**Background**

University labs and system integrators want to write their own walking and handling software for a full-size bipedal humanoid robot. They need a complete machine that they can keep running themselves. We plan 100 a year. We are a small robot builder with CNC machining, printing, electronics and assembly in house. Local suppliers cast, forge, mould, stamp, weld, cut sheet and coat.

**Goals**

- 42 driven axes, counting six in each hand.
- Walks, turns, side-steps and crouches on level indoor floors.
- Carries 2 kg in each hand, and holds it at arm's length, forward or sideways, for ten seconds.
- Works for an hour on a charge, with walking, standing and handling mixed.
- Sees its way and what its hands do, with the computing on board.
- Charges with every cover on. The battery can be changed with hand tools.
- Costs at most 60,000 euros to build.

**Constraints**

- 1.45 to 1.8 m tall when upright. Passes a 0.8 m doorway with its arms hanging.
- At most 56 kg.
- 48 V supply that never reaches 60 V DC, even when the joints brake.
- An emergency stop on the robot and one by radio. After a stop it goes down under control and rests without power.
- When off, it can hang from the lab's hoist by 10 mm karabiners.
- No finger trap between the turning trunk and the hips (ISO 13854: 25 mm).
- Takes the hand that the labs already use: 0.55 kg, 12 to 48 V, CAN. Its flange is 40 mm across, with an 18 mm spigot and four M3 on a 30 mm circle.
- Dry rooms, 10 to 30 °C.

**Design reasoning**

### What one leg has to hold

The hands bring 12 axes, so the body needs 30. My mass estimate is 59 kg. The worst steady loads come from standing on one leg and from a straight arm with 2 kg. The load acts 657 mm from the shoulder, which gives 2 × 9.81 × 0.657 = 12.9 N m. The arm itself adds about 14 N m (estimate).

| Axis | Load case | Needs, N m | Rated / peak, N m |
|---|---|---|---|
| Hip roll | 59 kg × 9.81 × 0.08 m | 46 | 63 / 150 |
| Hip pitch | 34 kg above, 0.4 m up, leaning 20° | 46 | 63 / 150 |
| Knee | 59 kg × 9.81, knee 0.12 m ahead | 69 (49 rms at half duty) | 63 / 150 |
| Ankle pitch | weight 0.08 m ahead | 46 | 52 / 84 |
| Ankle roll | weight 0.04 m aside | 23 | 37 / 60 |
| Hip yaw, waist | acceleration only | – | 38 / 90 |
| Shoulder pitch | straight arm forward | 27 | 30 / 40 |
| Shoulder roll | straight arm sideways | 27 | 26 / 42 |
| Arm yaw, elbow | level forearm | 13 | 26 / 42 |
| Forearm yaw | hand bent aside | 5 | 26 / 42 |
| Wrist roll / pitch | hand level | 4.7 / 3.3 | 5 / 11 |
| Neck | head tilted 25° | 1 | 5 / 11 |

### Three drives for 23 joints

The loads fall into three groups, so I design three joint modules, 116, 90 and 60 mm across. Six, five and twelve of them are used. Each has a frameless motor, planetary gearing, a crossed-roller output bearing, two encoders and its own driver. The large one gives 3.4 N m × 21.16 × 0.96² = 66 N m, and I rate it at 63. The small motor could give 63 N m at its peak, but the output bearing and drive pins hold it to 42. The shoulder pitch driver is held to 40 N m for the same reason, because the roll module's bearing carries that torque.

Wrists and neck take seven bought 44 mm actuators.

| Choice | Taken | Rejected | Why |
|---|---|---|---|
| Main joints | own planetary modules | bought strain wave actuators | half the cost aim over 30 axes leaves 1,000 euros an axis |
| Knee drive | high in the thigh, with a coupler | on the knee axis | (285/118)² = 5.8 times the inertia about the hip |
| Ankle drive | two small modules in the shank | one medium module per axis | 90 mm across, in a shank 66 mm wide |
| Hip roll | a bearing at each end | module alone | its bearing would take the whole 150 N m of hip pitch as a tilting moment |
| Covers | printed | moulded | 38 moulds at, say, 8,000 euros add 3,000 euros a robot in the first year |

### A knee driven from above

Crank, coupler and shank lever form a parallelogram with 45 mm levers, so the knee gets the module's torque one to one over 0 to 140°. At full bend the coupler passes only 15.1 mm from the knee axis, and the peak force is 150 / 0.0151 = 10 kN. Two double-row bearings share it, with a static rating of 2 × 6.8 = 13.6 kN. The coupler's neck is 8 × 10 mm and sees 125 MPa, a quarter of the yield strength of 7075-T6. Its eyes have 10 × 10 mm beside the bore, so 100 MPa before the notch effect; their fatigue life has to be worked out before release. The crank runs in a second bearing in the inner thigh plate, so the module's output does not carry this force on an overhang.

At 140° two rubber bumpers on the shank land on a block between the thigh plates. The robot is meant to rest on them without power.

### An ankle no wider than the shin

Two small modules lie one above the other, with their axes fore and aft. Rods of 284 and 223 mm lead from 42 mm cranks to the instep. Equal strokes pitch the foot and opposed strokes roll it, so both motors work in both directions: 2 × 26 = 52 N m in pitch. But they share the load: the table's pitch and roll at once ask (46 / 1.01 + 23 / 0.71) / 2 = 39 N m of one module, and 42 with 2 kg in each hand. That is over its rated 26 and uses up its peak of 42, so on one leg the controller must keep the weight nearer the ankle; how near is still to be worked out.

The price is push-off. With the full weight over the toe pad the ankle needs 59 × 9.81 × 0.1265 = 73 N m. That is within the peak but above the rating. The robot therefore walks flat-footed with bent knees.

### A trunk that turns, stops and cools

The waist module stands in a round sleeve, which keeps the turning shells 27 mm above the pelvis. A milled plate cage carries battery, computers, neck and shoulders. Two lifting eyes pass through its roof.

The 48 V, 15 Ah pack holds 720 Wh. Over an hour, the computers' 85 W leave about 635 W for the rest. Full, it has 54.6 V. From 57.4 V a chopper feeds a 1.5 ohm resistor, which takes 57.4² / 1.5 = 2.2 kW in short pulses. Beyond that the drivers cut back their braking.

The stop button and the radio receiver each open two channels. The robot crouches, and 1.2 s later two contactors drop. The hand cannot take the full pack's voltage, so a small converter at each wrist gives it 24 V. Three fans blow through the chest, and the air leaves at the back. One depth camera looks out of the brow and one, tilted 30° down, out of the chest.

### What 100 a year means for each piece

| Pieces | Material | Process, and what it asks |
|---|---|---|
| Module housings, flanges, shafts | 7075-T6 | turned; round pilots, bores reached from the ends |
| Thigh plates, shank, foot, brackets | 7075-T6 | milled; corner radii for the cutter |
| Torso cage | 6061-T6 | milled 8 mm plate; stiffness counts here, and it costs less |
| Ankle rods | 7075-T6 | sawn drawn bar, tapped ends |
| Knee and hip pins, ankle cross and cranks | 42CrMo4 | turned or milled |
| Covers, cable clamps | PA12 | sintered, mostly 2 to 2.5 mm walls; visible covers painted |
| Visor | resin | printed, clear-coated |
| Soles, bumpers | NBR | cut from sheet |
| Driver and power boards | FR4 | etched and placed |

Gear sets, motors, bearings, rod ends, battery, computers, cameras and hands are bought.

### Cables past moving joints

In the arms the cable runs through the modules' hollow shafts, so it twists instead of bending. The legs need thicker wires. There a sleeved loop with 265 mm free passes each hip, and another with 235 mm passes each knee. The pelvis loom goes down the waist axis, and 144 mm of it share the 90° twist.

### Building it and getting back in

Modules are built and run on the bench. Each thigh is closed round its modules, shank and foot, and each leg then hangs under the pelvis deck. The cage goes on the waist output, then come flank covers, arms, neck, collar, head and the other shells. The battery then goes in from behind, and its door and the back hatch close the trunk. To change it, four door screws, two pack screws and one plug come off. The charging socket is reached through a well in the door.

### Against the brief

- 42 axes: met (23 + 7 + 12).
- Height: met, 1,630 mm. Doorway: met, 646 mm over the elbows.
- Mass: missed. The estimate is 58.7 kg against 56. These 2.7 kg, and whatever the added bumpers under "Stops" weigh, must come out of thigh plates, shanks and cage; how much their stiffness allows has to be worked out, and any rest is a question to the buyer.
- 2 kg at arm's length: within every peak torque. Sideways it is about 1 N m over the shoulder roll rating, so the ten seconds are to be tested. Wrist roll has only 6% in hand.
- Walking, turning, side-stepping and crouching: to be tested. The ankle is the weak spot, with no hard push-off and no landing on the toes.
- One hour on a charge: to be tested.
- Under 60 V: met at rest; to be tested under hard braking.
- Stops: both fitted, but the rest without power is missed. The controlled descent and, once all bumpers are in, the rest on them are to be tested. No body joint has a brake, so support without power depends on bumpers or hoist. The bumpers hold only the knees, so the hips need bumpers at 90° of bend, and the ankle cranks at 60° toes-up. The trunk then leans 60° + 90° − 140° = 10° forward, and its weight, 360 × sin 60° − 285 × sin 80° + 400 × sin 10° = 101 mm ahead of the ankles, presses every one of these joints onto its bumper. The toes reach 154 mm; the balance is still to be checked with the weight of legs and arms. Places for the bumpers also have to be worked out, clear of the ankle rods and of the roll that the same cranks give the foot.
- Hoist: met. The eyes are 14 mm inside and rated at 230 kg each.
- Waist gap: 27 mm nominal, as 25 mm would leave nothing in hand for the shells' tolerance; to be measured on the first robot.
- Hand flange and supply: met, with an 18 mm bore, four M3 on a 30 mm circle, and 24 V where the hand takes 12 to 48.
- Sight: met ahead and at the palms. The head camera sees 25° + 58° / 2 = 54° down. With hanging upper arms and level forearms the palms are below its view, and a level chest camera would miss them too, as they lie atan(221 / 272) = 39° below it. The chest camera is therefore tilted 30° down and sees to 30° + 58° / 2 = 59°, through a slot 100 mm wide. The palms are 270 mm aside and 272 × cos 30° + 221 × sin 30° = 346 mm along its axis, so they lie atan(270 / 346) = 38° off it, of 87° / 2 = 43.5°; the hands' outer edges are to be checked.
- Computing on board: met, with two computers.
- Charging and battery change: met.
- Room temperature: to be tested at 30 °C.
- Build cost: not costed, so the 60,000 euros aren't shown; parts, machining and assembly have to be added up before release. Own modules and printed covers serve it.

Wrists and ankles have no force sensors. Forces are worked out from motor currents, which is coarser.

Still missing from the model that follows:
- Hip and ankle bumpers: no release without them.
- Weight: no release before it is down to 56 kg or the buyer has answered.

design.py (build123d, millimetres) builds the pieces and their assembly, and ends with product, the parts list, where each made piece names the folder of its shop programs. Part 1 of 5:

FILE: design.py
"""Tiangong Pro humanoid: 42 driven axes on three sizes of joint module. x forward, y left, z up.

Limbs are drawn for the left side, each piece in the frame of its link; the right side is the mirror image.
"""
import functools
import math
from bisect import bisect
from contextlib import contextmanager
from dataclasses import dataclass, replace
from itertools import accumulate

from build123d import *


# Skeleton. Heights on the trunk count from the hip roll axes.
ANKLE_HEIGHT, SHANK, THIGH, HIP_DROP, HIP_Y = 55, 360, 285, 105, 80
WAIST_Z = 92
SHOULDER_X, SHOULDER_Y, SHOULDER_Z, SHOULDER_FACE = -10, 270, 465, 178
UPPER_ARM, FOREARM, GIMBAL, HAND_ROOT = 265, 215, 46, 51
UPPER_SEAM, FORE_SEAM = 88, 114
YAW_FACE = 150  # shoulder or elbow to the output of the yaw module under it
NECK_X, NECK_FACE, NECK_Z = 12, 541, 598

HIP_PITCH = {"right": -31, "left": -7}
RIGHT_KNEE = 51
SHOULDER_PITCH = {"right": 12, "left": -3}
ELBOW_BEND = {"right": -18, "left": 2}
WRIST_PITCH = {"right": -3, "left": -10}

# Ranges of the left side, in degrees from upright. Each holds for its axis alone: the controller keeps the limbs off each other,
# and narrows ankle roll toward the ends of pitch, to 15 with the toes 60 up or 30 down and to none at 70 up
RANGES = {
    "hip roll": (-45, 45), "hip yaw": (-60, 60), "hip pitch": (-90, 30), "knee": (0, 140),
    "ankle pitch": (-70, 30), "ankle roll": (-25, 25), "waist": (-90, 90),
    "shoulder pitch": (-170, 170), "shoulder roll": (-15, 150), "arm yaw": (-170, 170), "elbow": (-140, 15),
    "forearm yaw": (-170, 170), "wrist roll": (-95, 75), "wrist pitch": (-45, 60),
    "neck yaw": (-90, 90), "neck pitch": (-25, 25), "neck roll": (-26, 26),
    "finger": (-85, 0), "thumb swing": (-75, 0), "thumb": (-35, 0),
}

SEAM, RUNNING_SEAM, WALL, TORSO_WALL, LEAD_IN = 0.5, 1, 2, 2.5, 0.5
NIP = 0.4  # a clamping piece stops this short of its seat, so that it still bears on a bearing ring 0.12 under size in a stack 0.15 short

X, Y, Z, ORIGIN = Vector(1, 0, 0), Vector(0, 1, 0), Vector(0, 0, 1), Vector(0, 0, 0)
HERE = Location()


def sin(degrees):
    return math.sin(math.radians(degrees))


def cos(degrees):
    return math.cos(math.radians(degrees))


def spot(at, z=Z, x=None):
    """A place at a point, with its own z and x directions."""
    return Location(Plane(at, x_dir=x, z_dir=z))


def circle_of(d, count, start=0):
    return [(d / 2 * cos(start + 360 * k / count), d / 2 * sin(start + 360 * k / count)) for k in range(count)]


# ---------------------------------------------------------------- sketches
def closed(runs):
    """The face inside a chain of corners (one point) and arcs (three points), joined by straight lines."""
    edges = []
    for run, following in zip(runs, runs[1:] + runs[:1]):
        if len(run) == 3:
            edges.append(Edge.make_three_point_arc(*run))
        if (following[0] - run[-1]).length > 1e-6:
            edges.append(Edge.make_line(run[-1], following[0]))
    return Face(Wire(edges))


def outline(*corners):
    """A polygon through corners (u, v), or (u, v, radius) where it is rounded."""
    points, runs = [Vector(*c[:2]) for c in corners], []
    for k, (p, corner) in enumerate(zip(points, corners)):
        if len(corner) < 3 or not corner[2]:
            runs.append([p])
            continue
        back, on = (points[k - 1] - p).normalized(), (points[(k + 1) % len(points)] - p).normalized()
        half, r = math.acos(back.dot(on)) / 2, corner[2]
        runs.append([p + back * r / math.tan(half), p + (back + on).normalized() * (r / math.sin(half) - r), p + on * r / math.tan(half)])
    return closed(runs)


def belt(*wheels):
    """The outline that a belt takes anticlockwise round wheels (u, v, radius); a negative radius is a hollow."""
    normals = []
    for a, b in zip(wheels, wheels[1:] + wheels[:1]):
        angle = math.atan2(b[1] - a[1], b[0] - a[0]) - math.acos((a[2] - b[2]) / math.dist(a[:2], b[:2]))
        normals.append(angle)
    runs = []
    for k, (u, v, r) in enumerate(wheels):
        sweep = (normals[k] - normals[k - 1]) % math.tau - math.tau * (r < 0)
        runs.append([Vector(u + r * math.cos(a), v + r * math.sin(a)) for a in (normals[k - 1], normals[k - 1] + sweep / 2, normals[k])])
    return closed(runs)


def even_in_u(*half):
    return outline(*half, *((-c[0], *c[1:]) for c in reversed(half)))


def even_in_v(*half):
    return outline(*half, *((c[0], -c[1], *c[2:]) for c in reversed(half)))


def slab(u0, u1, v0, v1, r=0):
    return outline((u0, v0, r), (u1, v0, r), (u1, v1, r), (u0, v1, r))


def disc(d, u=0, v=0):
    return Face(Wire.make_circle(d / 2, Plane((u, v, 0))))


def slot(a, b, width):
    return belt((*a, width / 2), (*b, width / 2))


def hexagon(flats, u=0, v=0):
    return outline(*((u + a, v + b) for a, b in circle_of(flats / cos(30), 6, 30)))


# ---------------------------------------------------------------- features
# A sketch across x reads (y, z), across y (x, z), across z (x, y).
ACROSS = {"x": (Plane.YZ, X), "y": (Plane.XZ, Y), "z": (Plane.XY, Z)}


def laid(axis, sketch, level, place):
    plane, way = ACROSS[axis]
    return [face.moved(place * Pos(way * level) * plane.location) for face in (sketch if isinstance(sketch, list) else [sketch])]


def heading(place, way):
    return (place * Pos(way)).position - place.position


def prism(axis, sketch, a, b):
    """A sketch drawn out along an axis from a to b, as a tool for sculpted bodies."""
    return Solid.extrude(laid(axis, sketch, a, HERE)[0], ACROSS[axis][1] * (b - a))


def pad(axis, sketch, a, b, place=HERE, mode=Mode.ADD):
    """Extrudes one sketch or several along an axis from a to b."""
    extrude(laid(axis, sketch, min(a, b), place), abs(b - a), dir=heading(place, ACROSS[axis][1]), mode=mode)


pocket = functools.partial(pad, mode=Mode.SUBTRACT)
trim_to = functools.partial(pad, mode=Mode.INTERSECT)


def chamfered(profile):
    """A turned profile of corners (diameter, z) or (diameter, z, chamfer), as points (radius, z)."""
    points, out = [Vector(c[0] / 2, c[1]) for c in profile], []
    for k, (p, corner) in enumerate(zip(points, profile)):
        ends = [p + (q - p).normalized() * corner[2] for q in (points[k - 1], points[(k + 1) % len(points)])] if len(corner) > 2 else [p]
        out += [(e.X, e.Y) for e in ends]
    return out


def half_section(profile):
    return outline(*chamfered(profile)).moved(Plane.XZ.location)


def turned(profile):
    return Solid.revolve(half_section(profile), 360, Axis.Z)


def turn(profile, place=HERE):
    revolve(half_section(profile).moved(place), Axis.Z.located(place))


def tube_profile(bore, d, a, b):
    return [(bore, a), (d, a), (d, b), (bore, b)]


def drill(places, *steps):
    """Stepped holes along the z of each place, through corners (diameter, z)."""
    tool = turned([(0, steps[0][1]), *steps, (0, steps[-1][1])])
    add([tool.moved(place) for place in places], mode=Mode.SUBTRACT)


def seat(place, d, depth, lead_in=LEAD_IN):
    """A fitting bore with its lead-in, from the place along its z."""
    drill([place], *([(d + 2 * lead_in, 0)] if lead_in else []), (d, lead_in), (d, depth))


def mirrored(make):
    """The right-hand twin of a left-hand piece."""
    left = make()
    with BuildPart() as part:
        mirror(left, Plane.XZ)
    return part.part


# ---------------------------------------------------------------- screws
# size: pitch, core hole, clearance hole, counterbore, head, hexagon key. 2.2 and 2.9 form their own thread in nylon.
# Metric screws are class 12.9 and are set with medium threadlocker, which is not drawn
THREADS = {2: (0.4, 1.6, 2.4, 4.3, 3.8, 1.5), 2.5: (0.45, 2.05, 2.9, 5, 4.5, 2), 3: (0.5, 2.5, 3.4, 6, 5.5, 2.5),
           4: (0.7, 3.3, 4.5, 8, 7, 3), 5: (0.8, 4.2, 5.5, 9.5, 8.5, 4), 6: (1, 5, 6.6, 11, 10, 5),
           8: (1.25, 6.8, 9, 15, 13, 6), 10: (1.5, 8.5, 11, 18, 16, 8), 22: (1, 21, 22.4),
           2.2: (0.8, 1.7, 2.6, 4.8, 4.2, 0), 2.9: (1.1, 2.3, 3.4, 6.5, 5.5, 0)}


@dataclass(frozen=True)
class Screws:
    """A set of like screws. Each place lies on the face between the two pieces, its z toward the head; grip is what the head clamps."""
    size: float
    length: float
    grip: float
    places: tuple

    def at(self, place):
        return replace(self, places=tuple(place * p for p in self.places))

    @property
    def forming(self):
        return not THREADS[self.size][5]

    @property
    def depth(self):
        return math.ceil(self.length - self.grip + 1.5 * THREADS[self.size][0])

    @property
    def threads(self):
        """The tapped holes, as a bought unit lists them."""
        return [thread(False, self.size, p.position, (p * Pos(0, 0, -self.depth)).position) for p in self.places]


def triple(v):
    return [round(c, 4) for c in Vector(v)]


def thread(male, size, start, end):
    return {"male": male, "d": size, "pitch": THREADS[size][0], "from": triple(start), "to": triple(end)}


def screws(size, length, grip, way, points):
    return Screws(size, length, grip, tuple(spot(p, way) for p in points))


def bolt_circle(size, length, grip, d, count, start, z=0, way=Z):
    return screws(size, length, grip, way, [(x, y, z) for x, y in circle_of(d, count, start)])


def clear(s, sunk_to=0):
    """Clearance holes, counterbored from the head's seat up to sunk_to."""
    hole, bore = THREADS[s.size][2:4]
    drill(s.places, (hole, 0), (hole, s.grip), *([(bore, s.grip), (bore, sunk_to)] if sunk_to > s.grip else []))


def tap(s, through=0):
    """Tapped holes, blind with their core hole or through a wall; pilot holes for thread-forming screws."""
    pitch, core = THREADS[s.size][:2]
    if s.forming:
        drill(s.places, (core, 0), (core, -s.depth))
    elif through:
        drill(s.places, (s.size, 0), (s.size, -through))
    else:
        drill(s.places, (s.size, 0), (s.size, -s.depth), (core, -s.depth), (core, -s.depth - 2 * pitch))


def make_screw(size, length):
    """ISO 4762 socket cap screw, or a pan-head screw for plastics."""
    head, key = THREADS[size][4:]
    height = size if key else 0.83 * size
    tip = [(size, -length, 0.12 * size)] if key else [(0.2 * size, -length), (size, 0.8 * size - length)]
    with BuildPart() as part:
        turn([(0, -length), *tip, (size, 0), (head, 0), (head, height, (0.1 if key else 0.3) * size), (0, height)])
        if key:
            pocket("z", hexagon(key), 0.45 * height, height)
        else:
            pocket("z", [slab(-size / 2, size / 2, -0.3, 0.3), slab(-0.3, 0.3, -size / 2, size / 2)], 0.45 * height, height)
    return part.part


def make_ring(bore, d, a, b):
    """A bush, shim, spacer, magnet ring or bearing ring."""
    with BuildPart() as part:
        turn(tube_profile(bore, d, a, b))
    return part.part


def make_dowel(d, length):
    with BuildPart() as part:
        turn([(0, 0), (d, 0, d / 10), (d, length, d / 10), (0, length)])
    return part.part


DOWEL_GRIP = 0.03  # reamed this far under a dowel's size, a hole grips it by twice its tolerance; this far over, it slips on
DOWEL_SLOT = 0.3  # the second pin of a pair has this much room toward the first and away from it


@dataclass(frozen=True)
class Dowels:
    """A set of like ISO 2338 pins. Each place lies on the face between the two pieces; half of the pin is pressed in under it."""
    d: float
    length: float
    places: tuple

    def at(self, place):
        return replace(self, places=tuple(place * p for p in self.places))


def dowels(d, length, way, points):
    return Dowels(d, length, tuple(spot(p, way) for p in points))


def press_holes(pins):
    d = pins.d - DOWEL_GRIP
    drill(pins.places, (d, 0), (d, -pins.length / 2 - 1))


def slip_holes(pins, thickness):
    """A hole for a single pin or the first of a pair; for the second, a slot that points at the first."""
    d, firsts, seconds = pins.d + DOWEL_GRIP, pins.places[::2], pins.places[1::2]
    for place in firsts:
        seat(place, d, thickness, 0.3)
    for first, second in zip(firsts, seconds):
        place = spot(second.position, heading(second, Z), second.position - first.position)
        pocket("z", slot((-DOWEL_SLOT, 0), (DOWEL_SLOT, 0), d), 0, thickness, place)


def inner_land(bearing):
    """Outside diameter of a bearing's inner ring."""
    bore, d, _ = BEARINGS[bearing]
    return round(bore + 0.32 * (d - bore), 1)


def bonded_seat(bearing):
    """The bore for an outer ring that is set in retaining compound: in aluminium a press fit would let go when warm."""
    return round(BEARINGS[bearing][1] + 0.03, 2)


BEARINGS = {"6801": (12, 21, 5), "6804": (20, 32, 7), "6902": (15, 28, 7), "3202": (15, 35, 15.9), "6006": (30, 55, 13),
            "RB2508": (25, 41, 8), "RB4510": (45, 70, 10), "RA7008": (70, 86, 8)}
OUTER_SHOULDERS = {"RB2508": 35.5, "RB4510": 61.5, "RA7008": 80.5}  # the standard bore Dh of a shoulder on a crossed-roller bearing's outer ring


# ---------------------------------------------------------------- sculpted bodies
def section(z, x0, x1, half, n):
    """The outline at height z: x0 to x1 deep, twice half wide. n: 2 an ellipse, 3 full, 6 nearly square."""
    mid, edges = (x0 + x1) / 2, []
    for reach in (x1 - mid, x0 - mid):
        turns = [k * math.pi / 200 for k in range(201)]
        fine = [(mid + reach * round(math.sin(t), 9) ** (2 / n), half * math.copysign(abs(math.cos(t)) ** (2 / n), math.cos(t))) for t in turns]
        run = [0, *accumulate(math.dist(a, b) for a, b in zip(fine, fine[1:]))]
        points = []
        for k in range(13):
            i = min(bisect(run, run[-1] * k / 12), 200) - 1
            f = (run[-1] * k / 12 - run[i]) / (run[i + 1] - run[i])
            points.append(Vector(*(a + f * (b - a) for a, b in zip(fine[i], fine[i + 1])), z))
        ways = [X * math.copysign(run[-1] / 12, way * reach) for way in (1, -1)]
        edges.append(Edge.make_spline(points, ways, parameters=list(range(13)), scale=False))
    return Wire(edges)


def evenly(rows, count):
    """Rows at even steps, on curves that pass through the given ones and never overshoot them."""
    steps = [math.hypot(b[0] - a[0], max(abs(v - u) for u, v in zip(a[1:4], b[1:4]))) for a, b in zip(rows, rows[1:])]
    rates = [[(v - u) / h for u, v in zip(a, b)] for a, b, h in zip(rows, rows[1:], steps)]
    slopes = [rates[0], *([2 * p * q / (p + q) if p * q > 0 else 0 for p, q in zip(a, b)] for a, b in zip(rates, rates[1:])), rates[-1]]
    out = []
    for i in range(count):
        s, k = i * sum(steps) / (count - 1), 0
        while k < len(steps) - 1 and s > steps[k]:
            s, k = s - steps[k], k + 1
        t, h = s / steps[k], steps[k]
        out.append([(1 + 2 * t) * (1 - t) ** 2 * a + t * (1 - t) ** 2 * h * p + t * t * (3 - 2 * t) * b + t * t * (t - 1) * h * q
                    for a, b, p, q in zip(rows[k], rows[k + 1], slopes[k], slopes[k + 1])])
    return out


@functools.cache
def body(rows, wall=0.0, count=18):
    """A smooth solid through rising rows (z, x0, x1, half width, fullness); with a wall, the room inside it, open below."""
    inner = []
    for k, (z, x0, x1, half, n) in enumerate(rows):
        a, b = rows[max(k - 1, 0)], rows[min(k + 1, len(rows) - 1)]
        leans = [math.atan2(d, b[0] - a[0]) for d in (b[1] - a[1], a[2] - b[2], a[3] - b[3])]
        drop = math.sin(sum(leans) / 3)
        inset = [wall * (1 - drop * math.sin(lean)) / math.cos(lean) for lean in leans]
        open_end = (k == 0) - (k == len(rows) - 1 and drop < 0.5)
        inner.append((z - wall * (open_end or drop), x0 + inset[0], x1 - inset[1], half - inset[2], n))
    return Solid.make_loft([section(*row) for row in evenly(inner, count)])


def largest(shape):
    return max(shape.solids(), key=lambda s: s.bounding_box(optimal=False).diagonal)


# ---------------------------------------------------------------- joint modules
# A module's output face is z = 0 and its body lies toward -z; the dowel and the sockets point along x. Inner sizes
BOARD = 1.6
SOCKET_Y, SOCKET_DEPTH, SMALL_SOCKET_X = 12, 12.8, 16.5
SOCKET_PEGS = (6.6, 6.3)  # of a Mini-Fit socket: behind its mouth, and to each side
LUG_D, LUG_LENGTH = 6.4, 5  # three lugs key the ring gear to the housing
LIP_RELIEF = 0.3  # inside its shoulder, the housing's lip stands this far off the output bearing's seal and inner ring
RING_PILOT = 2  # the ring gear stands this far out of the housing and centres the motor housing
KEY_D, KEY_LENGTH = 4.4, 4  # an ear on the stator's last laminations clocks it
WINDING, LEAD_REACH = 2.3, 2  # end windings over the stack; motor pins over the board
PIN_SOCKETS = {1.5: (2.3, 15), 2: (3, 25)}  # by motor pin: the body of its spring socket, and the amps that it bears without end
PIN_PLAY = 0.06  # lets the carrier's three drive pins enter the flange at once; retaining compound fills it, so that all three bear without backlash
OUTPUT_DISC, ROTOR_RING, SENSOR_GAP = 2.5, 3, 1.4  # thickness of the two encoder magnets; disc to board


@dataclass(frozen=True)
class Module:
    name: str
    d: float
    nose: float  # pilot diameter of the housing
    face: float  # output face to mounting face
    pilot: float  # spigot on the output
    pin: float
    mount: Screws
    output: Screws
    carrier_screw: tuple  # size, length
    small_screw: float
    roller: str
    rotor_bearing: str
    tube: tuple  # bore, outside
    teeth: tuple  # module, sun, ring; all stages are alike
    planets: tuple  # their widths, from the output's stage to the motor's
    sun_width: float
    sun_bore: float
    ring_d: float
    gear_length: float
    stator: tuple  # bore, outside, stack
    drum: float
    pole_pairs: int
    torque: tuple  # of the motor: rated, at an air-gap shear under 25 kPa, and peak
    amps: float  # in each motor lead at the rated torque
    encoder: tuple  # outside of the output's disc, bore of the rotor's ring
    rated: float
    peak: float
    speed: float
    grams: tuple  # stator, magnets, ring gear, carrier, sun, output bearing

    @property
    def slim(self):
        """The small size has upright sockets in its back, the others a pair at the rim."""
        return self.d < 70

    @property
    def circle(self):
        return round(2 * self.output.places[0].position.length, 1)

    def drive_pins(self, place=HERE):
        """Where the axes of the carrier's three pins meet the output face; the first is the long one."""
        return [(place * Pos(x, y, 0)).position for x, y in circle_of(self.circle, 3)]

    @property
    def shoulder(self):
        return math.floor(inner_land(self.roller))

    @property
    def stages(self):
        return len(self.planets)

    @property
    def sun_pitch(self):
        return self.teeth[0] * self.teeth[1]

    @property
    def ring_pitch(self):
        return self.teeth[0] * self.teeth[2]

    @property
    def ratio(self):
        return round((1 + self.ring_pitch / self.sun_pitch) ** self.stages, 2)

    @property
    def flats(self):
        """Across the two flats that drive the sun."""
        return self.sun_bore - 1

    # Depths behind the output face.
    @property
    def lip(self):
        return 2.5 if self.slim else 3

    @property
    def flange(self):
        return self.output.length - self.output.grip + 0.5

    @property
    def gear_front(self):
        return self.lip + BEARINGS[self.roller][2]

    @property
    def gear_back(self):
        return self.gear_front + self.gear_length

    @property
    def sun_front(self):
        return self.gear_back - self.sun_width

    @property
    def parting(self):
        return self.gear_back - RING_PILOT

    @property
    def journal_back(self):
        return self.gear_back + 2 * BEARINGS[self.rotor_bearing][2] + 1.5

    @property
    def wall_back(self):
        return self.gear_back + self.lip

    @property
    def stack_front(self):
        return self.wall_back + 3

    @property
    def stack_back(self):
        return self.stack_front + self.stator[2]

    @property
    def rim(self):
        return self.stack_back + 4

    @property
    def board(self):
        return self.rim + 1

    @property
    def length(self):
        return self.rim + (9 if self.slim else 14)

    @property
    def board_d(self):
        return self.stator[1] - 4

    @property
    def wall_circle(self):
        return (self.d + self.stator[1]) / 2

    @property
    def leads(self):
        """The row of the three motor pins, on the driver board: its radius, angle and pitch."""
        return ((self.stator[0] + self.stator[1]) / 4 - 1.5, *((52, 4.6) if self.slim else (90, 6)))

    @property
    def lead_d(self):
        return 1.5 if self.slim else 2

    @property
    def lead_socket(self):
        return f"Pin socket {self.lead_d} mm"

    @property
    def socket_hole(self):
        return PIN_SOCKETS[self.lead_d][0] + 0.1

    @property
    def lead_holes(self):
        radius, angle, pitch = self.leads
        return [(radius * cos(angle) - v * sin(angle), radius * sin(angle) + v * cos(angle)) for v in (-pitch, 0, pitch)]

    @property
    def carrier_screws(self):
        size, length = self.carrier_screw
        return bolt_circle(size, length, self.flange - size - 0.5, self.circle - 2, 3, 60, -self.flange)

    @property
    def housing_screws(self):
        length = 20 if self.slim else 25
        return bolt_circle(self.small_screw, length, length - math.ceil(2.5 * self.small_screw), self.wall_circle, len(self.mount.places), 0, -self.parting)

    @property
    def cover_screws(self):
        length = 10 if self.slim else 16
        return bolt_circle(self.small_screw, length, self.length - self.rim - 3, self.wall_circle, 4, 45, -self.rim, -Z)

    @property
    def cover_dowel(self):
        return dowels(2, 10, -Z, [(-self.wall_circle / 2, 0, -self.rim)])

    @property
    def board_screws(self):
        d, count, start = (41, 2, 90) if self.slim else (68, 3, 60) if self.d < 100 else (68, 6, 0)
        return bolt_circle(2, 6, BOARD, d, count, start, -self.board - BOARD)


# Ratios 21.16, 16 and 54.87; a stage passes on 96% of the torque. The small size's peak is what its output bearing and pins bear;
# its last stage then has 350 MPa at the root and 1230 on the flank, which case-hardened teeth bear for good.
LARGE = Module("Large", 116, 92, 9, 22, 6, bolt_circle(5, 12, 3, 105, 8, 22.5, -9), bolt_circle(5, 16, 6, 44, 6, 30), (4, 12), 3, "RA7008", "6804", (12, 14),
               teeth=(0.75, 30, 108), planets=(8, 8), sun_width=9, sun_bore=18, ring_d=90, gear_length=21,
               stator=(78, 104, 15), drum=69, pole_pairs=21, torque=(3.4, 8), amps=16, encoder=(30, 50),
               rated=63, peak=150, speed=700, grams=(440, 100, 205, 340, 9, 100))
MEDIUM = Module("Medium", 90, 73, 9, 22, 6, bolt_circle(4, 12, 4, 83, 6, 30, -9), bolt_circle(4, 12, 4, 36, 6, 30), (4, 12), 2.5, "RB4510", "6804", (12.6, 14),
                teeth=(0.75, 30, 90), planets=(8, 8), sun_width=9, sun_bore=18, ring_d=76, gear_length=21,
                stator=(60, 80, 19), drum=52, pole_pairs=14, torque=(2.6, 6.2), amps=9.5, encoder=(30, 50),
                rated=38, peak=90, speed=700, grams=(320, 80, 160, 240, 9, 140))
SMALL = Module("Small", 60, 45, 6, 10, 3, bolt_circle(3, 8, 2, 53, 6, 30, -6), bolt_circle(3, 10, 4, 20, 6, 30), (2.5, 8), 2, "RB2508", "6801", (6, 7),
               teeth=(0.5, 30, 84), planets=(8, 2.5, 2), sun_width=4, sun_bore=11, ring_d=48, gear_length=19,
               stator=(36, 52, 11), drum=29, pole_pairs=10, torque=(0.55, 1.3), amps=6, encoder=(24, 28),
               rated=26, peak=42, speed=480, grams=(105, 22, 65, 100, 3, 50))
MODULES = (LARGE, MEDIUM, SMALL)


def housing_profile(m):
    nose, lip, seat_d, back = m.nose - 0.04, m.shoulder + 1, BEARINGS[m.roller][1], NIP - m.parting
    shoulder, relief = OUTER_SHOULDERS[m.roller], LIP_RELIEF - m.lip
    return [(lip, -1, 0.3), (nose, -1, LEAD_IN), (nose, -m.face), (m.d, -m.face, LEAD_IN), (m.d, back, 0.3), (m.ring_d, back, LEAD_IN),
            (m.ring_d, -m.gear_front + 0.5), (seat_d, -m.gear_front + 0.5, 0.3), (seat_d, -m.lip), (shoulder, -m.lip), (shoulder, relief), (lip, relief)]


def ring_lugs(m, play=0.0):
    return [disc(LUG_D - play, *p) for p in circle_of(m.ring_d, 3, 30)]


def make_housing(m):
    """The gear half. Output bearing and ring gear enter from behind; the screws in its notches part it from the motor half."""
    s = m.housing_screws
    notches = [slot(a, b, THREADS[s.size][3] + 0.2) for a, b in zip(circle_of(m.wall_circle, len(s.places)), circle_of(m.d + 10, len(s.places)))]
    with BuildPart() as part:
        turn(housing_profile(m))
        pocket("z", ring_lugs(m), -m.parting, LUG_LENGTH + 1 - m.parting)
        pocket("z", notches, s.grip - m.parting, -m.face)
        tap(m.mount)
        clear(s)
    return part.part


def flange_profile(m):
    hub, spigot, end, tail, tube_seat = BEARINGS[m.roller][0], m.pilot - 0.04, NIP - m.flange, -m.gear_front - 2.5, m.tube[1] + 0.04
    return [(m.tube[0], 2, LEAD_IN), (spigot, 2, LEAD_IN), (spigot, 0), (m.shoulder, 0, 0.3), (m.shoulder, -m.lip), (hub, -m.lip), (hub, end, 0.3),
            (spigot, end), (spigot, tail, LEAD_IN), (tube_seat, tail, 0.3), (tube_seat, 1), (m.tube[0], 1)]


def make_output_flange(m):
    """Its tail centres the planet carrier and gives the wire tube a long seat, up to a shoulder."""
    with BuildPart() as part:
        turn(flange_profile(m))
        tap(m.output, through=m.flange)
        clear(m.carrier_screws, m.flange)
        pocket("z", [disc(m.pin, p.X, p.Y) for p in m.drive_pins()], -m.flange, 0)
    return part.part


def motor_housing_profile(m):
    seat_d, width = bonded_seat(m.rotor_bearing), BEARINGS[m.rotor_bearing][2]
    front, rear, land = -m.gear_back - width, width - m.journal_back, round(seat_d - 3)
    return [(m.ring_d, -m.parting, 0.3), (m.d, -m.parting, 0.3), (m.d, -m.rim, 0.3), (m.stator[1], -m.rim, 0.3), (m.stator[1], -m.journal_back),
            (seat_d, -m.journal_back, 0.3), (seat_d, rear), (land, rear), (land, front), (seat_d, front), (seat_d, -m.gear_back, 0.3), (m.ring_d, -m.gear_back)]


def stator_key(m, play=0.0):
    return slot((0, m.stator[1] / 2 - 3), (0, m.stator[1] / 2 - 1), KEY_D - play)


def make_motor_housing(m):
    """The motor half. Its wall clamps ring gear and output bearing and shuts the grease in; its hub carries both bearings of the rotor."""
    hub, pin = disc(BEARINGS[m.rotor_bearing][1] + 5), m.cover_dowel
    with BuildPart() as part:
        turn(motor_housing_profile(m))
        pocket("z", disc(m.stator[1]) - hub, -m.journal_back, -m.stack_front)
        pocket("z", disc(m.stator[1] - 2) - hub, -m.stack_front, -m.wall_back)
        pocket("z", stator_key(m), -m.rim, KEY_LENGTH + 0.5 - m.stack_back)
        tap(m.housing_screws)
        tap(m.cover_screws)
        drill(pin.places, (pin.d + DOWEL_GRIP, 0), (pin.d + DOWEL_GRIP, -pin.length / 2 - 1))  # bonded: the wall is too thin for a press fit
    return part.part


def rotor_profile(m):
    """The journal is m5. The two bearings are shut in between sun and shoulder."""
    bore, sun, journal, spigot = m.tube[1] + 1, m.sun_bore - 0.03, BEARINGS[m.rotor_bearing][0], m.encoder[1] - 0.06
    web, end = -m.journal_back - 0.7, -m.stack_back - 1.5
    return [(bore, -m.sun_front), (sun, -m.sun_front, 0.3), (sun, -m.gear_back), (journal + 0.01, -m.gear_back, 0.2), (journal + 0.01, -m.journal_back),
            (journal + 2.5, -m.journal_back), (journal + 2.5, web), (m.drum + 0.8, web), (m.drum + 0.8, web - 0.8), (m.drum - 0.06, web - 0.8),
            (m.drum - 0.06, -m.stack_back, 0.2), (spigot, -m.stack_back), (spigot, end), (spigot - 2, end), (spigot - 2, web - 3), (bore, web - 3)]


def sun_flats(m, play=0.0):
    half = (m.flats - play) / 2
    return [slab(-3.5, 3.5, *sorted((side * half, side * (half + 0.8)))) for side in (1, -1)]


def make_rotor_shaft(m):
    with BuildPart() as part:
        turn(rotor_profile(m))
        pocket("z", sun_flats(m, 0.03), -m.gear_back, -m.sun_front)
    return part.part


def make_rotor_magnets(m):
    """The yoke is bonded on the shaft's drum up to a step, and reaches forward round the hub."""
    d, step = m.stator[0] - 1, -m.journal_back - 1.5
    with BuildPart() as part:
        turn([(m.drum + 1, -m.stack_front), (d, -m.stack_front), (d, -m.stack_back), (m.drum, -m.stack_back), (m.drum, step), (m.drum + 1, step)])
    return part.part


def make_wire_tube(m):
    """Turns with the output, keeps the cable off the rotor and takes the output's angle back to the driver."""
    return make_ring(*m.tube, WALL + 0.5 - m.length, 1)


def make_tube_plug():
    """Blanks the bore of a cover without a cable; z = 0 is the cover's back. Its rib is drawn pressed flat"""
    bore, d = MEDIUM.tube
    with BuildPart() as part:
        turn([(0, 1), (d + 1, 1, 0.4), (d + 1, 0), (bore + 0.08, 0), (bore + 0.08, -WALL), (bore - 3, -WALL), (bore - 3, -0.5), (0, -0.5)])
    return part.part


def cover_profile(m):
    spigot = m.stator[1] - 0.05
    return [(0, 1.5 - m.rim), (spigot, 1.5 - m.rim, 0.3), (spigot, -m.rim), (m.d, -m.rim, 0.3), (m.d, 3 - m.length, 0.3),
            (m.stator[1] - 1, 3 - m.length), (m.stator[1] - 1, -m.length, LEAD_IN), (0, -m.length)]


def cover_room(m):
    """The hollow of the cover, drawn in round each boss; in the large size the bosses stand free."""
    r, boss, corner, wheels = m.board_d / 2 - 0.5, 2.5, 3.2, []
    if m is LARGE:
        return Face(disc(2 * r).outer_wire(), [disc(2 * boss, p.position.X, p.position.Y).outer_wire() for p in m.board_screws.places])
    for p in m.board_screws.places:
        angle, aside = math.degrees(math.atan2(p.position.Y, p.position.X)), math.degrees(math.asin(6 / (r - corner)))
        before, after = ((*circle_of(2 * (r - corner) + 0.02, 1, angle + way * aside)[0], corner) for way in (-1, 1))
        wheels += [before, (p.position.X, p.position.Y, -boss), after, (0, 0, r)]
    return belt(*wheels)


def make_rear_cover(m):
    """Carries the driver board on its bosses and takes its heat. Its dowel enters first and leads the board's sockets onto the motor pins."""
    floor = WALL - m.length
    with BuildPart() as part:
        turn(cover_profile(m))
        pocket("z", disc(m.board_d + 1), -m.board - BOARD, 0)
        pocket("z", cover_room(m), floor, 0)
        if m is not LARGE:
            seat(Pos(0, 0, -m.length), m.tube[0], WALL, 0 if m.slim else LEAD_IN)
        if m.slim:
            pocket("z", [slab(x - 6, x + 6, -5, 5, 2.2) for x in (-SMALL_SOCKET_X, SMALL_SOCKET_X)], -m.length, floor)
        else:
            pocket("z", [slab(socket_x(m) - SOCKET_DEPTH - 2.5, m.d, y - 9.5, y + 9.5, 3.2) for y in (-SOCKET_Y, SOCKET_Y)], -m.length, 0)
        clear(m.cover_screws)
        drill(m.cover_dowel.places, (m.cover_dowel.d + 0.1, 0), (m.cover_dowel.d + 0.1, m.length - m.rim))
        tap(m.board_screws, through=m.length - m.board - BOARD)
    return part.part


def socket_x(m):
    """The mouths of the two Mini-Fit sockets at the rim."""
    return m.board_d / 2 - 1


def make_driver_board(m):
    """The board lies with its parts toward the cover: its z is the module's -z."""
    with BuildPart() as part:
        pad("z", disc(m.board_d), 0, BOARD)
        pocket("z", [disc(m.tube[1] + 1), *(disc(2.2, p.position.X, p.position.Y) for p in m.board_screws.places)], 0, BOARD)
        pocket("z", [disc(m.socket_hole, *p) for p in m.lead_holes], 0, BOARD)
        if not m.slim:
            pocket("z", [disc(3, socket_x(m) - SOCKET_PEGS[0], y + side * SOCKET_PEGS[1]) for y in (-SOCKET_Y, SOCKET_Y) for side in (1, -1)], 0, BOARD)
    return part.part


def make_pin_socket(pin):
    """Soldered into the driver board, its flange under z = 0. Its ring of spring fingers is drawn as one, pressed open by the motor pin"""
    d, top = PIN_SOCKETS[pin][0], BOARD + LEAD_REACH
    with BuildPart() as part:
        turn([(d, -0.5), (d + 0.5, -0.5), (d + 0.5, 0), (d, 0), (d, top), (pin + 0.3, top), (pin + 0.3, 2.6), (pin - 0.04, 2.6), (pin - 0.04, 1.4), (pin + 0.3, 0)])
    return part.part


def make_stator(m):
    """Laminated stack with its potted end windings, which end in three stiff pins."""
    bore, d, _ = m.stator
    front, back = -m.stack_front, -m.stack_back
    with BuildPart() as part:
        turn([(bore, front), (bore + 2, front), (bore + 2, front + WINDING, 1), (d - 6, front + WINDING, 1), (d - 6, front), (d - 0.06, front),
              (d - 0.06, back), (d - 6, back), (d - 6, back - WINDING, 0.5), (bore + 2, back - WINDING, 0.5), (bore + 2, back), (bore, back)])
        pad("z", stator_key(m, 0.1), back, back + KEY_LENGTH)
        for x, y in m.lead_holes:
            tip = -m.board - BOARD - LEAD_REACH
            turn([(0, back), (m.lead_d, back), (m.lead_d, tip, LEAD_IN), (0, tip)], Pos(x, -y, 0))
    return part.part


def o_ring_bore(m):
    return m.ring_d - 4 if m.slim else m.ring_d - 5


def make_ring_gear(m):
    """Its front collar bears on the output bearing's outer ring."""
    groove, collar = o_ring_bore(m) + 1, min(m.ring_pitch - 1, BEARINGS[m.roller][1] - 4)
    with BuildPart() as part:
        turn([(collar, -m.gear_front), (m.ring_d - 0.04, -m.gear_front, 0.3), (m.ring_d - 0.04, -m.gear_back, 0.2), (groove + 1.3, -m.gear_back),
              (groove + 1.3, 0.8 - m.gear_back), (groove - 1.3, 0.8 - m.gear_back), (groove - 1.3, -m.gear_back), (m.ring_pitch, -m.gear_back),
              (m.ring_pitch, -m.gear_front - 1.5), (collar, -m.gear_front - 1.5)])
        pad("z", [lug - disc(m.ring_d - 1) for lug in ring_lugs(m, 0.04)], 0.5 - m.parting, LUG_LENGTH + 0.5 - m.parting)
    return part.part


def make_sun_gear(m):
    """The first stage's sun; the bevel on its teeth leads it in between the planets."""
    with BuildPart() as part:
        turn([(m.sun_bore, -m.sun_front), (m.sun_pitch, -m.sun_front, LEAD_IN), (m.sun_pitch, -m.gear_back), (m.sun_bore, -m.gear_back, 0.3)])
        pad("z", sun_flats(m), 0.5 - m.gear_back, -m.sun_front)
    return part.part


def make_planet_carrier(m):
    """The three output pins drive the flange; the long one clocks the link. The stages are drawn as one, with plain planets"""
    orbit, planet = (m.ring_pitch + m.sun_pitch) / 2, (m.ring_pitch - m.sun_pitch) / 2 - 0.4
    hub, d, plate, back = BEARINGS[m.roller][0] - 0.1, max(m.shoulder, math.floor(orbit + 8)), -m.gear_front - 3, 0.5 - m.gear_back
    with BuildPart() as part:
        turn([(m.pilot, -m.flange, 0.3), (hub, -m.flange, 0.3), (hub, -m.gear_front), (m.shoulder, -m.gear_front), (m.shoulder, -m.gear_front - 0.5),
              (d, -m.gear_front - 0.5), (d, back), (m.sun_pitch + 1, back), (m.sun_pitch + 1, 0.5 - m.sun_front), (m.tube[1] + 1, 0.5 - m.sun_front),
              (m.tube[1] + 1, plate), (m.pilot, plate)])
        for k, width in enumerate(m.planets):
            top = plate - 0.2 - k - sum(m.planets[:k])
            pocket("z", [disc(planet + 2, *p) for p in circle_of(orbit, 3)], top - width, top)
            pad("z", [disc(planet, *p) for p in circle_of(orbit, 3)], top - width, top)
        pad("z", [disc(m.pin - PIN_PLAY, p.X, p.Y) for p in m.drive_pins()], -m.flange, -1)
        turn([(0, -2), (m.pin - PIN_PLAY, -2), (m.pin - PIN_PLAY, 3, LEAD_IN), (0, 3)], Pos(m.circle / 2, 0, 0))
        tap(m.carrier_screws, through=m.carrier_screws.depth)
    return part.part


def make_o_ring(bore, cord):
    with BuildPart() as part:
        Torus((bore + cord) / 2, cord / 2)
    return part.part


@dataclass(frozen=True)
class Actuator:
    """The bought servo actuator of wrists and neck, placed like a module."""
    d: float = 44
    length: float = 48
    nose: float = 28
    face: float = 6
    pilot: float = 9
    bore: float = 6
    flange: float = 24
    socket: float = 13
    pin: float = 0
    mount: Screws = bolt_circle(3, 8, 2, 37, 4, 45, -6)
    output: Screws = bolt_circle(3, 8, 3, 18, 6, 30)
    rated: float = 5
    peak: float = 11
    speed: float = 300


MINI = Actuator()


def make_actuator_case():
    with BuildPart() as part:
        turn([(MINI.flange + 0.2, -1), (MINI.nose - 0.04, -1, LEAD_IN), (MINI.nose - 0.04, -MINI.face), (MINI.d, -MINI.face, LEAD_IN),
              (MINI.d, -MINI.length, 1), (MINI.bore, -MINI.length, 0.4), (MINI.bore, -10.2), (MINI.flange + 0.2, -10.2)])
        tap(MINI.mount, through=MINI.mount.depth)
        pocket("z", [slab(x - 3.1, x + 3.1, -6.4, 6.4) for x in (-MINI.socket, MINI.socket)], -MINI.length, 7 - MINI.length)  # JST XH, 4 pins
    return part.part


def make_actuator_output():
    with BuildPart() as part:
        turn([(MINI.bore, 1.5, 0.5), (MINI.pilot - 0.04, 1.5, 0.3), (MINI.pilot - 0.04, 0), (MINI.flange, 0), (MINI.flange, -10), (MINI.bore, -10)])
        tap(MINI.output, through=MINI.output.depth)
    return part.part


def housing_holes(m, place, lead_in=LEAD_IN):
    """In the plate that carries a module: the H7 pilot bore and the sunk screws."""
    seat(place * Pos(0, 0, -m.face), m.nose, m.face - 1, lead_in)
    clear(m.mount.at(place), m.face - 1)


def output_holes(m, place, thickness, pilot_depth=None):
    """In the link on a module's output: the H7 pilot bore, which is also the cable's way, the dowel hole and the sunk screws."""
    seat(place, m.pilot, pilot_depth or thickness, 0.3)
    clear(m.output.at(place), thickness)
    if m.pin:
        seat(place * Pos(m.circle / 2, 0, 0), m.pin, thickness if thickness <= 20 else 12, 0.3)


# ---------------------------------------------------------------- pelvis and hips
PLATE = 8
ROLL_FACE, YAW_OUTPUT, CRADLE_FRONT, HANGER_X = -57, -34, 55, 57
PELVIS_TOP = WAIST_Z - PLATE
MOUNT_HALF, MOUNT_FLAT, THIGH_HALF, THIGH_TOP = 44, -56.5, 42, 61.5
AXLE, HIP_SPIGOT = 15, 2  # hip and knee pins
PITCH_FACE = -THIGH_HALF - 1

HIP_ROLL_SEAT = spot((ROLL_FACE, 0, 0), X, Z)
HIP_YAW_SEAT = spot((0, 0, YAW_OUTPUT), -Z, Y)
HIP_BRACKET = spot((0, 0, YAW_OUTPUT), -Z, -Y)
HIP_PITCH_FACE = spot((-PITCH_FACE, 0, HIP_DROP + YAW_OUTPUT), X, Z)  # on the hip bracket
WAIST_SEAT = spot((0, 0, WAIST_Z), -Z, -X)
HIP_MOUNT_SCREWS = screws(4, 12, 3.5, Z, [(ROLL_FACE - 1 - PLATE / 2, y, PELVIS_TOP) for y in (-33, -11, 11, 33)])
HANGER_SCREWS = screws(4, 12, 3.5, Z, [(HANGER_X + PLATE / 2, y, PELVIS_TOP) for y in (-108, -72, -36, 36, 72, 108)])
HIP_MOUNT_DOWELS = dowels(4, 12, Z, [(ROLL_FACE - 1 - PLATE / 2, y, PELVIS_TOP) for y in (-22, 22)])  # they line up the two bearings of a roll axis
HANGER_DOWELS = dowels(4, 12, Z, [(HANGER_X + PLATE / 2, y, PELVIS_TOP) for y in (-90, 90)])
HIP_PIN_SCREW = screws(6, 12, 5.5, X, [(CRADLE_FRONT - HIP_SPIGOT, 0, 0)])
APRON_SCREWS = screws(4, 12, 5, X, [(HANGER_X + PLATE, y, 76) for y in (-54, 54)])
IMU = spot((HANGER_X, 0, 53), -X, Y)
IMU_SCREWS = screws(3, 10, 5, -Z, [(x, 0, 0) for x in (-12, 12)])
HANGER_FLUTES = (-15, 15)  # they leave a rib over each front bearing
LOOM_D, LOOM_GRIP = 8.9, 26  # the pelvis loom in its braid, and the height at which the pelvis holds it
LOOM_HANGER_SCREWS = screws(4, 12, 5, -Z, [(31, y, PELVIS_TOP) for y in (-8, 8)])


def make_pelvis_deck():
    with BuildPart() as part:
        pad("z", slab(ROLL_FACE - 1 - PLATE - 2, HANGER_X + PLATE + 2, -124, 124, 8), PELVIS_TOP, WAIST_Z)
        pocket("z", [slab(-42, 42, *sorted((side * 48, side * 110)), 14) for side in (1, -1)], PELVIS_TOP, WAIST_Z - WALL)
        output_holes(MEDIUM, WAIST_SEAT, PLATE)
        for hip in (Pos(0, HIP_Y, 0), Pos(0, -HIP_Y, 0)):
            clear(HIP_MOUNT_SCREWS.at(hip), PLATE)
            slip_holes(HIP_MOUNT_DOWELS.at(hip), PLATE)
        clear(HANGER_SCREWS, PLATE)
        slip_holes(HANGER_DOWELS, PLATE)
        tap(LOOM_HANGER_SCREWS, through=PLATE)
    return part.part


def make_loom_hanger():
    """Holds the pelvis loom on the waist's axis, as far down between the hips as their roll allows, so that 140 mm of it share the twist"""
    foot, bottom = PELVIS_TOP - LOOM_HANGER_SCREWS.grip, LOOM_GRIP - 4
    with BuildPart() as part:
        pad("y", outline((11, bottom), (21, bottom), (25, foot), (11, foot)), -7, 7)
        pad("z", slab(11, 37, -14, 14, 4), foot, PELVIS_TOP)
        pad("z", belt((0, 0, 10), (14, 0, 8)), bottom, LOOM_GRIP)
        seat(spot((0, 0, LOOM_GRIP), -Z), MEDIUM.tube[0], LOOM_GRIP - bottom)
        clear(LOOM_HANGER_SCREWS)
    return part.part


def make_hip_mount():
    """Hangs a hip roll module under the back of the deck."""
    with BuildPart() as part:
        pad("x", belt((0, 0, 60), (MOUNT_HALF + 20, 50, -20), (MOUNT_HALF - 3, PELVIS_TOP - 3, 3), (3 - MOUNT_HALF, PELVIS_TOP - 3, 3), (-MOUNT_HALF - 20, 50, -20)),
            ROLL_FACE - 1 - PLATE, ROLL_FACE - 1)
        pocket("z", disc(300), -70, MOUNT_FLAT)  # lets the thigh yaw under it
        housing_holes(LARGE, HIP_ROLL_SEAT)
        tap(HIP_MOUNT_SCREWS)
        press_holes(HIP_MOUNT_DOWELS)
    return part.part


def make_pelvis_front():
    """Beam with two hangers, which carry the front bearings of the hip roll axes."""
    front, (_, bearing, width) = HANGER_X + PLATE, BEARINGS["6902"]
    with BuildPart() as part:
        pad("x", even_in_u((HIP_Y - 42, 42, 9), (HIP_Y - 42, -30, 10), (HIP_Y + 42, -30, 10), (HIP_Y + 42, PELVIS_TOP, 2)), HANGER_X, front)
        pocket("x", [slab(y - 20, y + 20, 48, 68, 6) for y in (-92, -46, 0, 46, 92)], front - 3, front)
        for y in (-HIP_Y, HIP_Y):
            seat(spot((front, y, 0), -X), bonded_seat("6902"), width)
            pocket("x", disc(bearing - 4, y, 0), HANGER_X, front)
            pocket("x", [slot((y + v, 21), (y + v, 38), 13) for v in HANGER_FLUTES], front - 1.5, front)
        clear(IMU_SCREWS.at(IMU))
        tap(APRON_SCREWS, through=PLATE)
        tap(HANGER_SCREWS)
        press_holes(HANGER_DOWELS)
    return part.part


def make_apron():
    """Lattice bumper in front of the pelvis, under the tip of the chest."""
    def plan(inset):
        return even_in_v((back, 100 - inset), (96 - inset, 94 - inset, 20 - inset), (114 - inset, 30, 120 - inset))
    back, bottom, pitch = HANGER_X + PLATE, 58, 18
    rows = (bottom + 4, WAIST_Z - 4)
    with BuildPart() as part:
        pad("z", plan(0) - plan(4), bottom, WAIST_Z)
        pocket("x", [outline((k * pitch - 13, rows[k % 2], 1), (k * pitch + 13, rows[k % 2], 1), (k * pitch, rows[1 - k % 2], 1)) for k in range(-4, 5) if abs(k) != 3], back + 15, 130)
        add([prism("x", disc(12, p.position.Y, p.position.Z), back, 130) & prism("z", plan(2), bottom, WAIST_Z) for p in APRON_SCREWS.places])
        pocket("z", slab(0, back + 2 + SEAM, -110, 110), PELVIS_TOP - SEAM, WAIST_Z)  # the deck's edge
        clear(APRON_SCREWS, 60)
    return part.part


# Each end of a hip's conduit is clamped between a saddle and a cap. It runs along the saddle's x, and the cap lies toward its z.
CONDUIT_D, SADDLE = 14, slab(-5, 5, -15, 15, 2)
CAP_SCREWS = screws(2.9, 19, 9.5, Z, [(0, y, 0) for y in (-11, 11)])
HIP_CLAMP, HIP_SADDLE = spot((9, 48, 0), Z, Y), Pos(21, 0, 31) * Rot(0, 30, 0)
HIP_CLAMP_SCREWS = screws(4, 12, 7, X, [(0, y, YAW_OUTPUT + 1 + PLATE / 2) for y in (-6, 6)])
THIGH_CLAMP, THIGH_SADDLE = spot((2, THIGH_HALF, -7), Y, -Z), Pos(7, 0, 20) * Rot(0, 40, 0)
THIGH_CLAMP_SCREWS = screws(4, 12, 5, Z, [(0, y, 0) for y in (-20, 20)])


def saddle(place):
    pad("z", SADDLE, -13, 0, place)
    pocket("x", disc(CONDUIT_D - 0.2), -6, 6, place)
    tap(CAP_SCREWS.at(place))


def make_hip_clamp():
    """Rises from the cradle's floor and leads the conduit down and outward, under the deck at full roll."""
    with BuildPart() as part:
        pad("y", outline((0, YAW_OUTPUT - 1), (7, YAW_OUTPUT - 1), (7, -3, 10), (19, 18), (11, 23), (0, 4, 10)), -11, 11)
        saddle(HIP_SADDLE)
        clear(HIP_CLAMP_SCREWS)
    return part.part


def make_thigh_clamp():
    """Stands on the outer thigh plate near the pitch axis, and leans outward, so that a stride twists the loop more than it bends it."""
    with BuildPart() as part:
        pad("z", slot((0, -20), (0, 20), 12), 0, THIGH_CLAMP_SCREWS.grip)
        pad("y", outline((-5, 0), (2.5, 0), (2.5, 8), (-5, 13.3)), -15, 15)
        saddle(THIGH_SADDLE)
        clear(THIGH_CLAMP_SCREWS)
    return part.part


def make_clamp_cap():
    with BuildPart() as part:
        pad("z", SADDLE, 0, CAP_SCREWS.grip)
        pocket("x", disc(CONDUIT_D - 0.2), -6, 6)
        clear(CAP_SCREWS)
    return part.part


def make_hip_cradle():
    """Swings between the roll output and the front bearing, and holds the yaw module upright."""
    floor, inside = YAW_OUTPUT + 1, MEDIUM.d / 2 + 1
    with BuildPart() as part:
        pad("x", outline((-31, floor), (31, floor), (31, 31, 30), (-31, 31, 30)), ROLL_FACE, CRADLE_FRONT)
        pad("z", even_in_v((-inside - 6, 31), (-inside, 31, 12), (-26, 48, 25), (26, 48, 25), (inside, 31, 12), (inside + 6, 31)), floor, floor + PLATE)
        pocket("y", slab(-inside, inside, floor + PLATE, 40), -50, 50)
        housing_holes(MEDIUM, HIP_YAW_SEAT)
        output_holes(LARGE, HIP_ROLL_SEAT, -ROLL_FACE - inside)
        pocket("x", [disc(10, *p) for p in circle_of(LARGE.circle, 6)], inside, CRADLE_FRONT)  # lets the driver through
        seat(spot((CRADLE_FRONT, 0, 0), -X), AXLE, HIP_SPIGOT, 0.3)
        tap(HIP_PIN_SCREW, through=CRADLE_FRONT - HIP_SPIGOT - inside)
        tap(both_sides(HIP_CLAMP_SCREWS.at(HIP_CLAMP)))
    return part.part


HIP_PIN_HEAD = 10.5  # from the cradle
HIP_PIN_END = -HIP_PIN_HEAD - HIP_SPIGOT
HIP_PIN = [(11, 1.5, 0.3), (19, 1.5, LEAD_IN), (19, 0), (AXLE - 0.02, 0), (AXLE - 0.02, HIP_PIN_END, 0.3), (6.6, HIP_PIN_END),
           (6.6, HIP_PIN_END + HIP_PIN_SCREW.grip), (11, HIP_PIN_END + HIP_PIN_SCREW.grip)]

def make_hip_pin():
    """The front bearing floats on it, as the module's own bearing locates the axis; it is unscrewed when a leg is changed."""
    with BuildPart() as part:
        turn(HIP_PIN)
    return part.part


def make_hip_bracket():
    """A saddle over the thigh, from the yaw output down the inner side to the pitch output; z runs down."""
    inner, outer, axis, half = -PITCH_FACE, 11 - PITCH_FACE, HIP_DROP + YAW_OUTPUT, 33
    with BuildPart() as part:
        pad("x", even_in_u((half, 0), (half, axis + half, half - 1)), -26, outer)
        pocket("x", disc(2 * THIGH_TOP + 3, 0, axis), -30, inner)
        pocket("z", disc(200) - even_in_v((-26, 14, 20), (-6, half, 20), (inner + 3, half), (outer, 18)), 0, YAW_OUTPUT - MOUNT_FLAT + 4.5)
        output_holes(MEDIUM, HERE, 20)
        output_holes(LARGE, HIP_PITCH_FACE, outer - inner)
    return part.part


# ---------------------------------------------------------------- thigh and knee
THIGH_INSIDE = THIGH_HALF - PLATE
KNEE_MOTOR = (-10, -118)
CRANK, CRANK_LEAD, COUPLER_HALF, CRANK_PIN = 45, 17, 5, 12  # crank and shank lever stand CRANK_LEAD ahead of upright on a straight leg
COUPLER_EYE = 14  # wrapped bush 12 x 14
COUPLER = math.hypot(KNEE_MOTOR[0], THIGH + KNEE_MOTOR[1])
LEVER = (CRANK * sin(CRANK_LEAD), CRANK * cos(CRANK_LEAD))
HIP_PITCH_SEAT = spot((0, PITCH_FACE, 0), -Y, (-cos(15), 0, -sin(15)))
KNEE_SEAT = spot((KNEE_MOTOR[0], THIGH_INSIDE - 1, KNEE_MOTOR[1]), -Y, Z)
POSTS, POST_D = ((29, -62), (-37, -56)), 16
BLOCK_SCREWS, BLOCK_DOWEL = ((-22, -182), (-6, -201), (-6, -183)), (-13.5, -191)
KNEE_STOP, KNEE_STOP_D, STOP_SPIGOT, BUMPER = (-42, 23, -107), 14, 8, 3  # on the shank: the face of the rubber bumpers that end the bend
KEY_HOLE, INNER_HOLES = 8, (5, 68)  # in the inner plate; diameter and circle of the second ring
GUARD_END, GUARD_BOSS, GUARD_SEAM, GUARD_VENTS = -196, (43, -186), -62, (-78, -174)
GUARD_BAND = (28, 38)  # half width and top of the raised band on the upper lobe
KNEE_AXLE, KNEE_FLANGE, KNEE_RECESS = spot((0, 0, -THIGH), Y, X), 38, THIGH_HALF - 3
KNEE_FLANGE_SCREWS = bolt_circle(3, 8, 3.5, 29, 4, 45, KNEE_RECESS)
THIGH_WHEELS = ((0, 0, THIGH_TOP), (-62, -54, -14), (-8, -118, 64), (0, -THIGH, 30), (21, -185, 30), (-8, -118, 64), (52, -62, -12))


def thigh_outline(inset=0.0):
    return belt(*((x, z, r - inset) for x, z, r in THIGH_WHEELS))


def post_screws(side):
    return screws(6, 16, 2.5, Y * side, [(x, side * THIGH_INSIDE, z) for x, z in POSTS + BLOCK_SCREWS])


def block_dowel(side):
    return dowels(6, 16, Y * side, [(BLOCK_DOWEL[0], side * THIGH_INSIDE, BLOCK_DOWEL[1])])


def guard_screw(side):
    return screws(2.9, 13, 5, Y * side, [(GUARD_BOSS[0], side * THIGH_INSIDE, GUARD_BOSS[1])])


def thigh_plate(side):
    pad("y", thigh_outline(), side * THIGH_INSIDE, side * THIGH_HALF)
    pocket("y", outline((-35, -220, 7), (-26, -262, 7), (24, -262, 7), (35, -220, 7)), side * THIGH_INSIDE, side * (THIGH_HALF - 3))
    seat(spot((0, KNEE_RECESS if side > 0 else -THIGH_INSIDE, -THIGH), -Y), AXLE, PLATE)
    clear(post_screws(side), PLATE)
    slip_holes(block_dowel(side), PLATE)
    clear(guard_screw(side), PLATE)


@functools.cache
def make_inner_thigh_plate():
    """Carries the hip pitch module and the knee crank's second bearing. The outer ring of holes lets a key reach the knee module's screws; no hole passes a finger."""
    keyways = [disc(KEY_HOLE, p.position.X, p.position.Z) for p in LARGE.mount.at(KNEE_SEAT).places]
    inner_ring = [disc(INNER_HOLES[0], KNEE_MOTOR[0] + u, KNEE_MOTOR[1] + v) for u, v in circle_of(INNER_HOLES[1], len(keyways))]
    with BuildPart() as part:
        thigh_plate(-1)
        housing_holes(LARGE, HIP_PITCH_SEAT)
        seat(spot((KNEE_MOTOR[0], -THIGH_INSIDE, KNEE_MOTOR[1]), -Y), bonded_seat("6006"), PLATE - 1)
        pocket("y", [disc(50, *KNEE_MOTOR), *keyways, *inner_ring], -THIGH_HALF, 0)
    return part.part


@functools.cache
def make_outer_thigh_plate():
    with BuildPart() as part:
        thigh_plate(1)
        housing_holes(LARGE, KNEE_SEAT)
        pocket("y", disc(46, 0, 25), THIGH_INSIDE, THIGH_HALF - 4)
        pocket("y", disc(KNEE_FLANGE + 6, 0, -THIGH), KNEE_RECESS, THIGH_HALF)
        tap(KNEE_FLANGE_SCREWS.at(KNEE_AXLE), through=PLATE)
        tap(THIGH_CLAMP_SCREWS.at(THIGH_CLAMP), through=PLATE)
    return part.part


def double_ended(size, length, depth):
    """A thread in each end of a shaft that lies about z = 0."""
    return Screws(size, depth, 0, tuple(spot((0, 0, end * length / 2), Z * end) for end in (1, -1)))


def shaft_profile(d, length):
    return [(0, length / 2), (d, length / 2, LEAD_IN), (d, -length / 2, LEAD_IN), (0, -length / 2)]


POST, POST_THREADS = shaft_profile(POST_D, 2 * THIGH_INSIDE), double_ended(6, 2 * THIGH_INSIDE, 13.5)


def make_thigh_post():
    with BuildPart() as part:
        turn(POST)
        tap(POST_THREADS)
    return part.part


def make_thigh_block():
    """Shear web between the plates. The shank's bumpers land on its long face and are to carry the robot when it is switched off, together with those that hips and ankles still lack"""
    folded = Pos(0, 0, -THIGH) * Rot(0, RANGES["knee"][1], 0)
    face = [((folded * Pos(KNEE_STOP[0] - r, 0, KNEE_STOP[2] + along)).position, r) for along, r in ((-8, 2.5), (37, 7))]
    with BuildPart() as part:
        pad("y", belt(*((p.X, p.Z, r) for p, r in face), (*BLOCK_SCREWS[2], 7)), -THIGH_INSIDE, THIGH_INSIDE)
        for side in (1, -1):
            tap(replace(post_screws(side), places=post_screws(side).places[len(POSTS):]))
        pin = block_dowel(1)  # both dowels share one reamed hole
        drill(pin.places, (pin.d - DOWEL_GRIP, 0), (pin.d - DOWEL_GRIP, -2 * THIGH_INSIDE))
    return part.part


@functools.cache
def make_thigh_guard():
    """Two lobes between the plates, over the hip pitch module and the knee crank, with a seam between them and two vents. It hangs on the front post."""
    with BuildPart() as part:
        pad("y", thigh_outline(), -THIGH_INSIDE, THIGH_INSIDE)
        pocket("y", thigh_outline(TORSO_WALL), -THIGH_INSIDE, THIGH_INSIDE)
        trim_to("y", slab(0, 80, GUARD_END, 80), -THIGH_INSIDE, THIGH_INSIDE)
        for side in (1, -1):
            pad("y", [disc(13, *GUARD_BOSS), belt((*POSTS[0], POST_D / 2 + 1.6), (36.4, -62, 3.5))], side * (THIGH_INSIDE - 12), side * THIGH_INSIDE)
            tap(guard_screw(side))
        pocket("y", disc(POST_D + 0.3, *POSTS[0]), -THIGH_INSIDE, THIGH_INSIDE)
        pocket("y", slab(0, 80, GUARD_SEAM - SEAM, GUARD_SEAM + SEAM) - thigh_outline(0.8), -THIGH_INSIDE, THIGH_INSIDE)
        for side in (1, -1):
            pocket("y", slab(0, 80, GUARD_SEAM, 80) - thigh_outline(0.8), side * GUARD_BAND[0], side * THIGH_INSIDE)
        pocket("y", slab(0, 80, GUARD_BAND[1], 80) - thigh_outline(0.8), -THIGH_INSIDE, THIGH_INSIDE)
        pocket("x", [slot((-28, z), (-4, z), 3) for z in GUARD_VENTS], 30, 80)
    return part.part


CRANK_DISC, CRANK_MIDDLE = 10, THIGH_INSIDE - 1
CRANK_END = CRANK_MIDDLE + THIGH_HALF - 1
CRANK_SHOULDER = CRANK_END - BEARINGS["6006"][2]


def make_knee_crank():
    """Spans the thigh from the module's output to a bearing in the inner plate, and holds the coupler's pin at both ends.
    The slot leaves a stepped bridge, which the coupler just clears on a straight leg."""
    with BuildPart() as part:
        pad("z", belt((0, 0, 29), (CRANK, 0, 11)), 0, CRANK_DISC)
        pad("z", belt((-14, 0, 14.8), (0, 0, 17), (CRANK, 0, 11), (0, 0, 17)), CRANK_DISC, CRANK_SHOULDER - 2)
        pocket("y", outline((18, CRANK_SHOULDER), (33, CRANK_MIDDLE + 15, 8), (60, CRANK_MIDDLE + 15), (60, CRANK_SHOULDER)), -20, 20)
        for end, y0, y1 in ((0, -7, 7), (-15, 7, 12), (-15, -12, -7), (-40, 12, 20), (-40, -20, -12)):
            pocket("y", slab(end, 70, CRANK_MIDDLE - COUPLER_HALF - 0.5, CRANK_MIDDLE + COUPLER_HALF + 0.5, 5.2), y0, y1)
        pad("z", disc(33), CRANK_SHOULDER - 2, CRANK_SHOULDER - 0.5)
        turn([(0, CRANK_SHOULDER - 0.5), (BEARINGS["6006"][0] - 0.02, CRANK_SHOULDER - 0.5), (BEARINGS["6006"][0] - 0.02, CRANK_END, 0.25), (0, CRANK_END)])
        output_holes(LARGE, HERE, CRANK_END, pilot_depth=3)
        seat(spot((CRANK, 0, CRANK_MIDDLE + 15), -Z), CRANK_PIN - DOWEL_GRIP, CRANK_MIDDLE + 15)
    return part.part
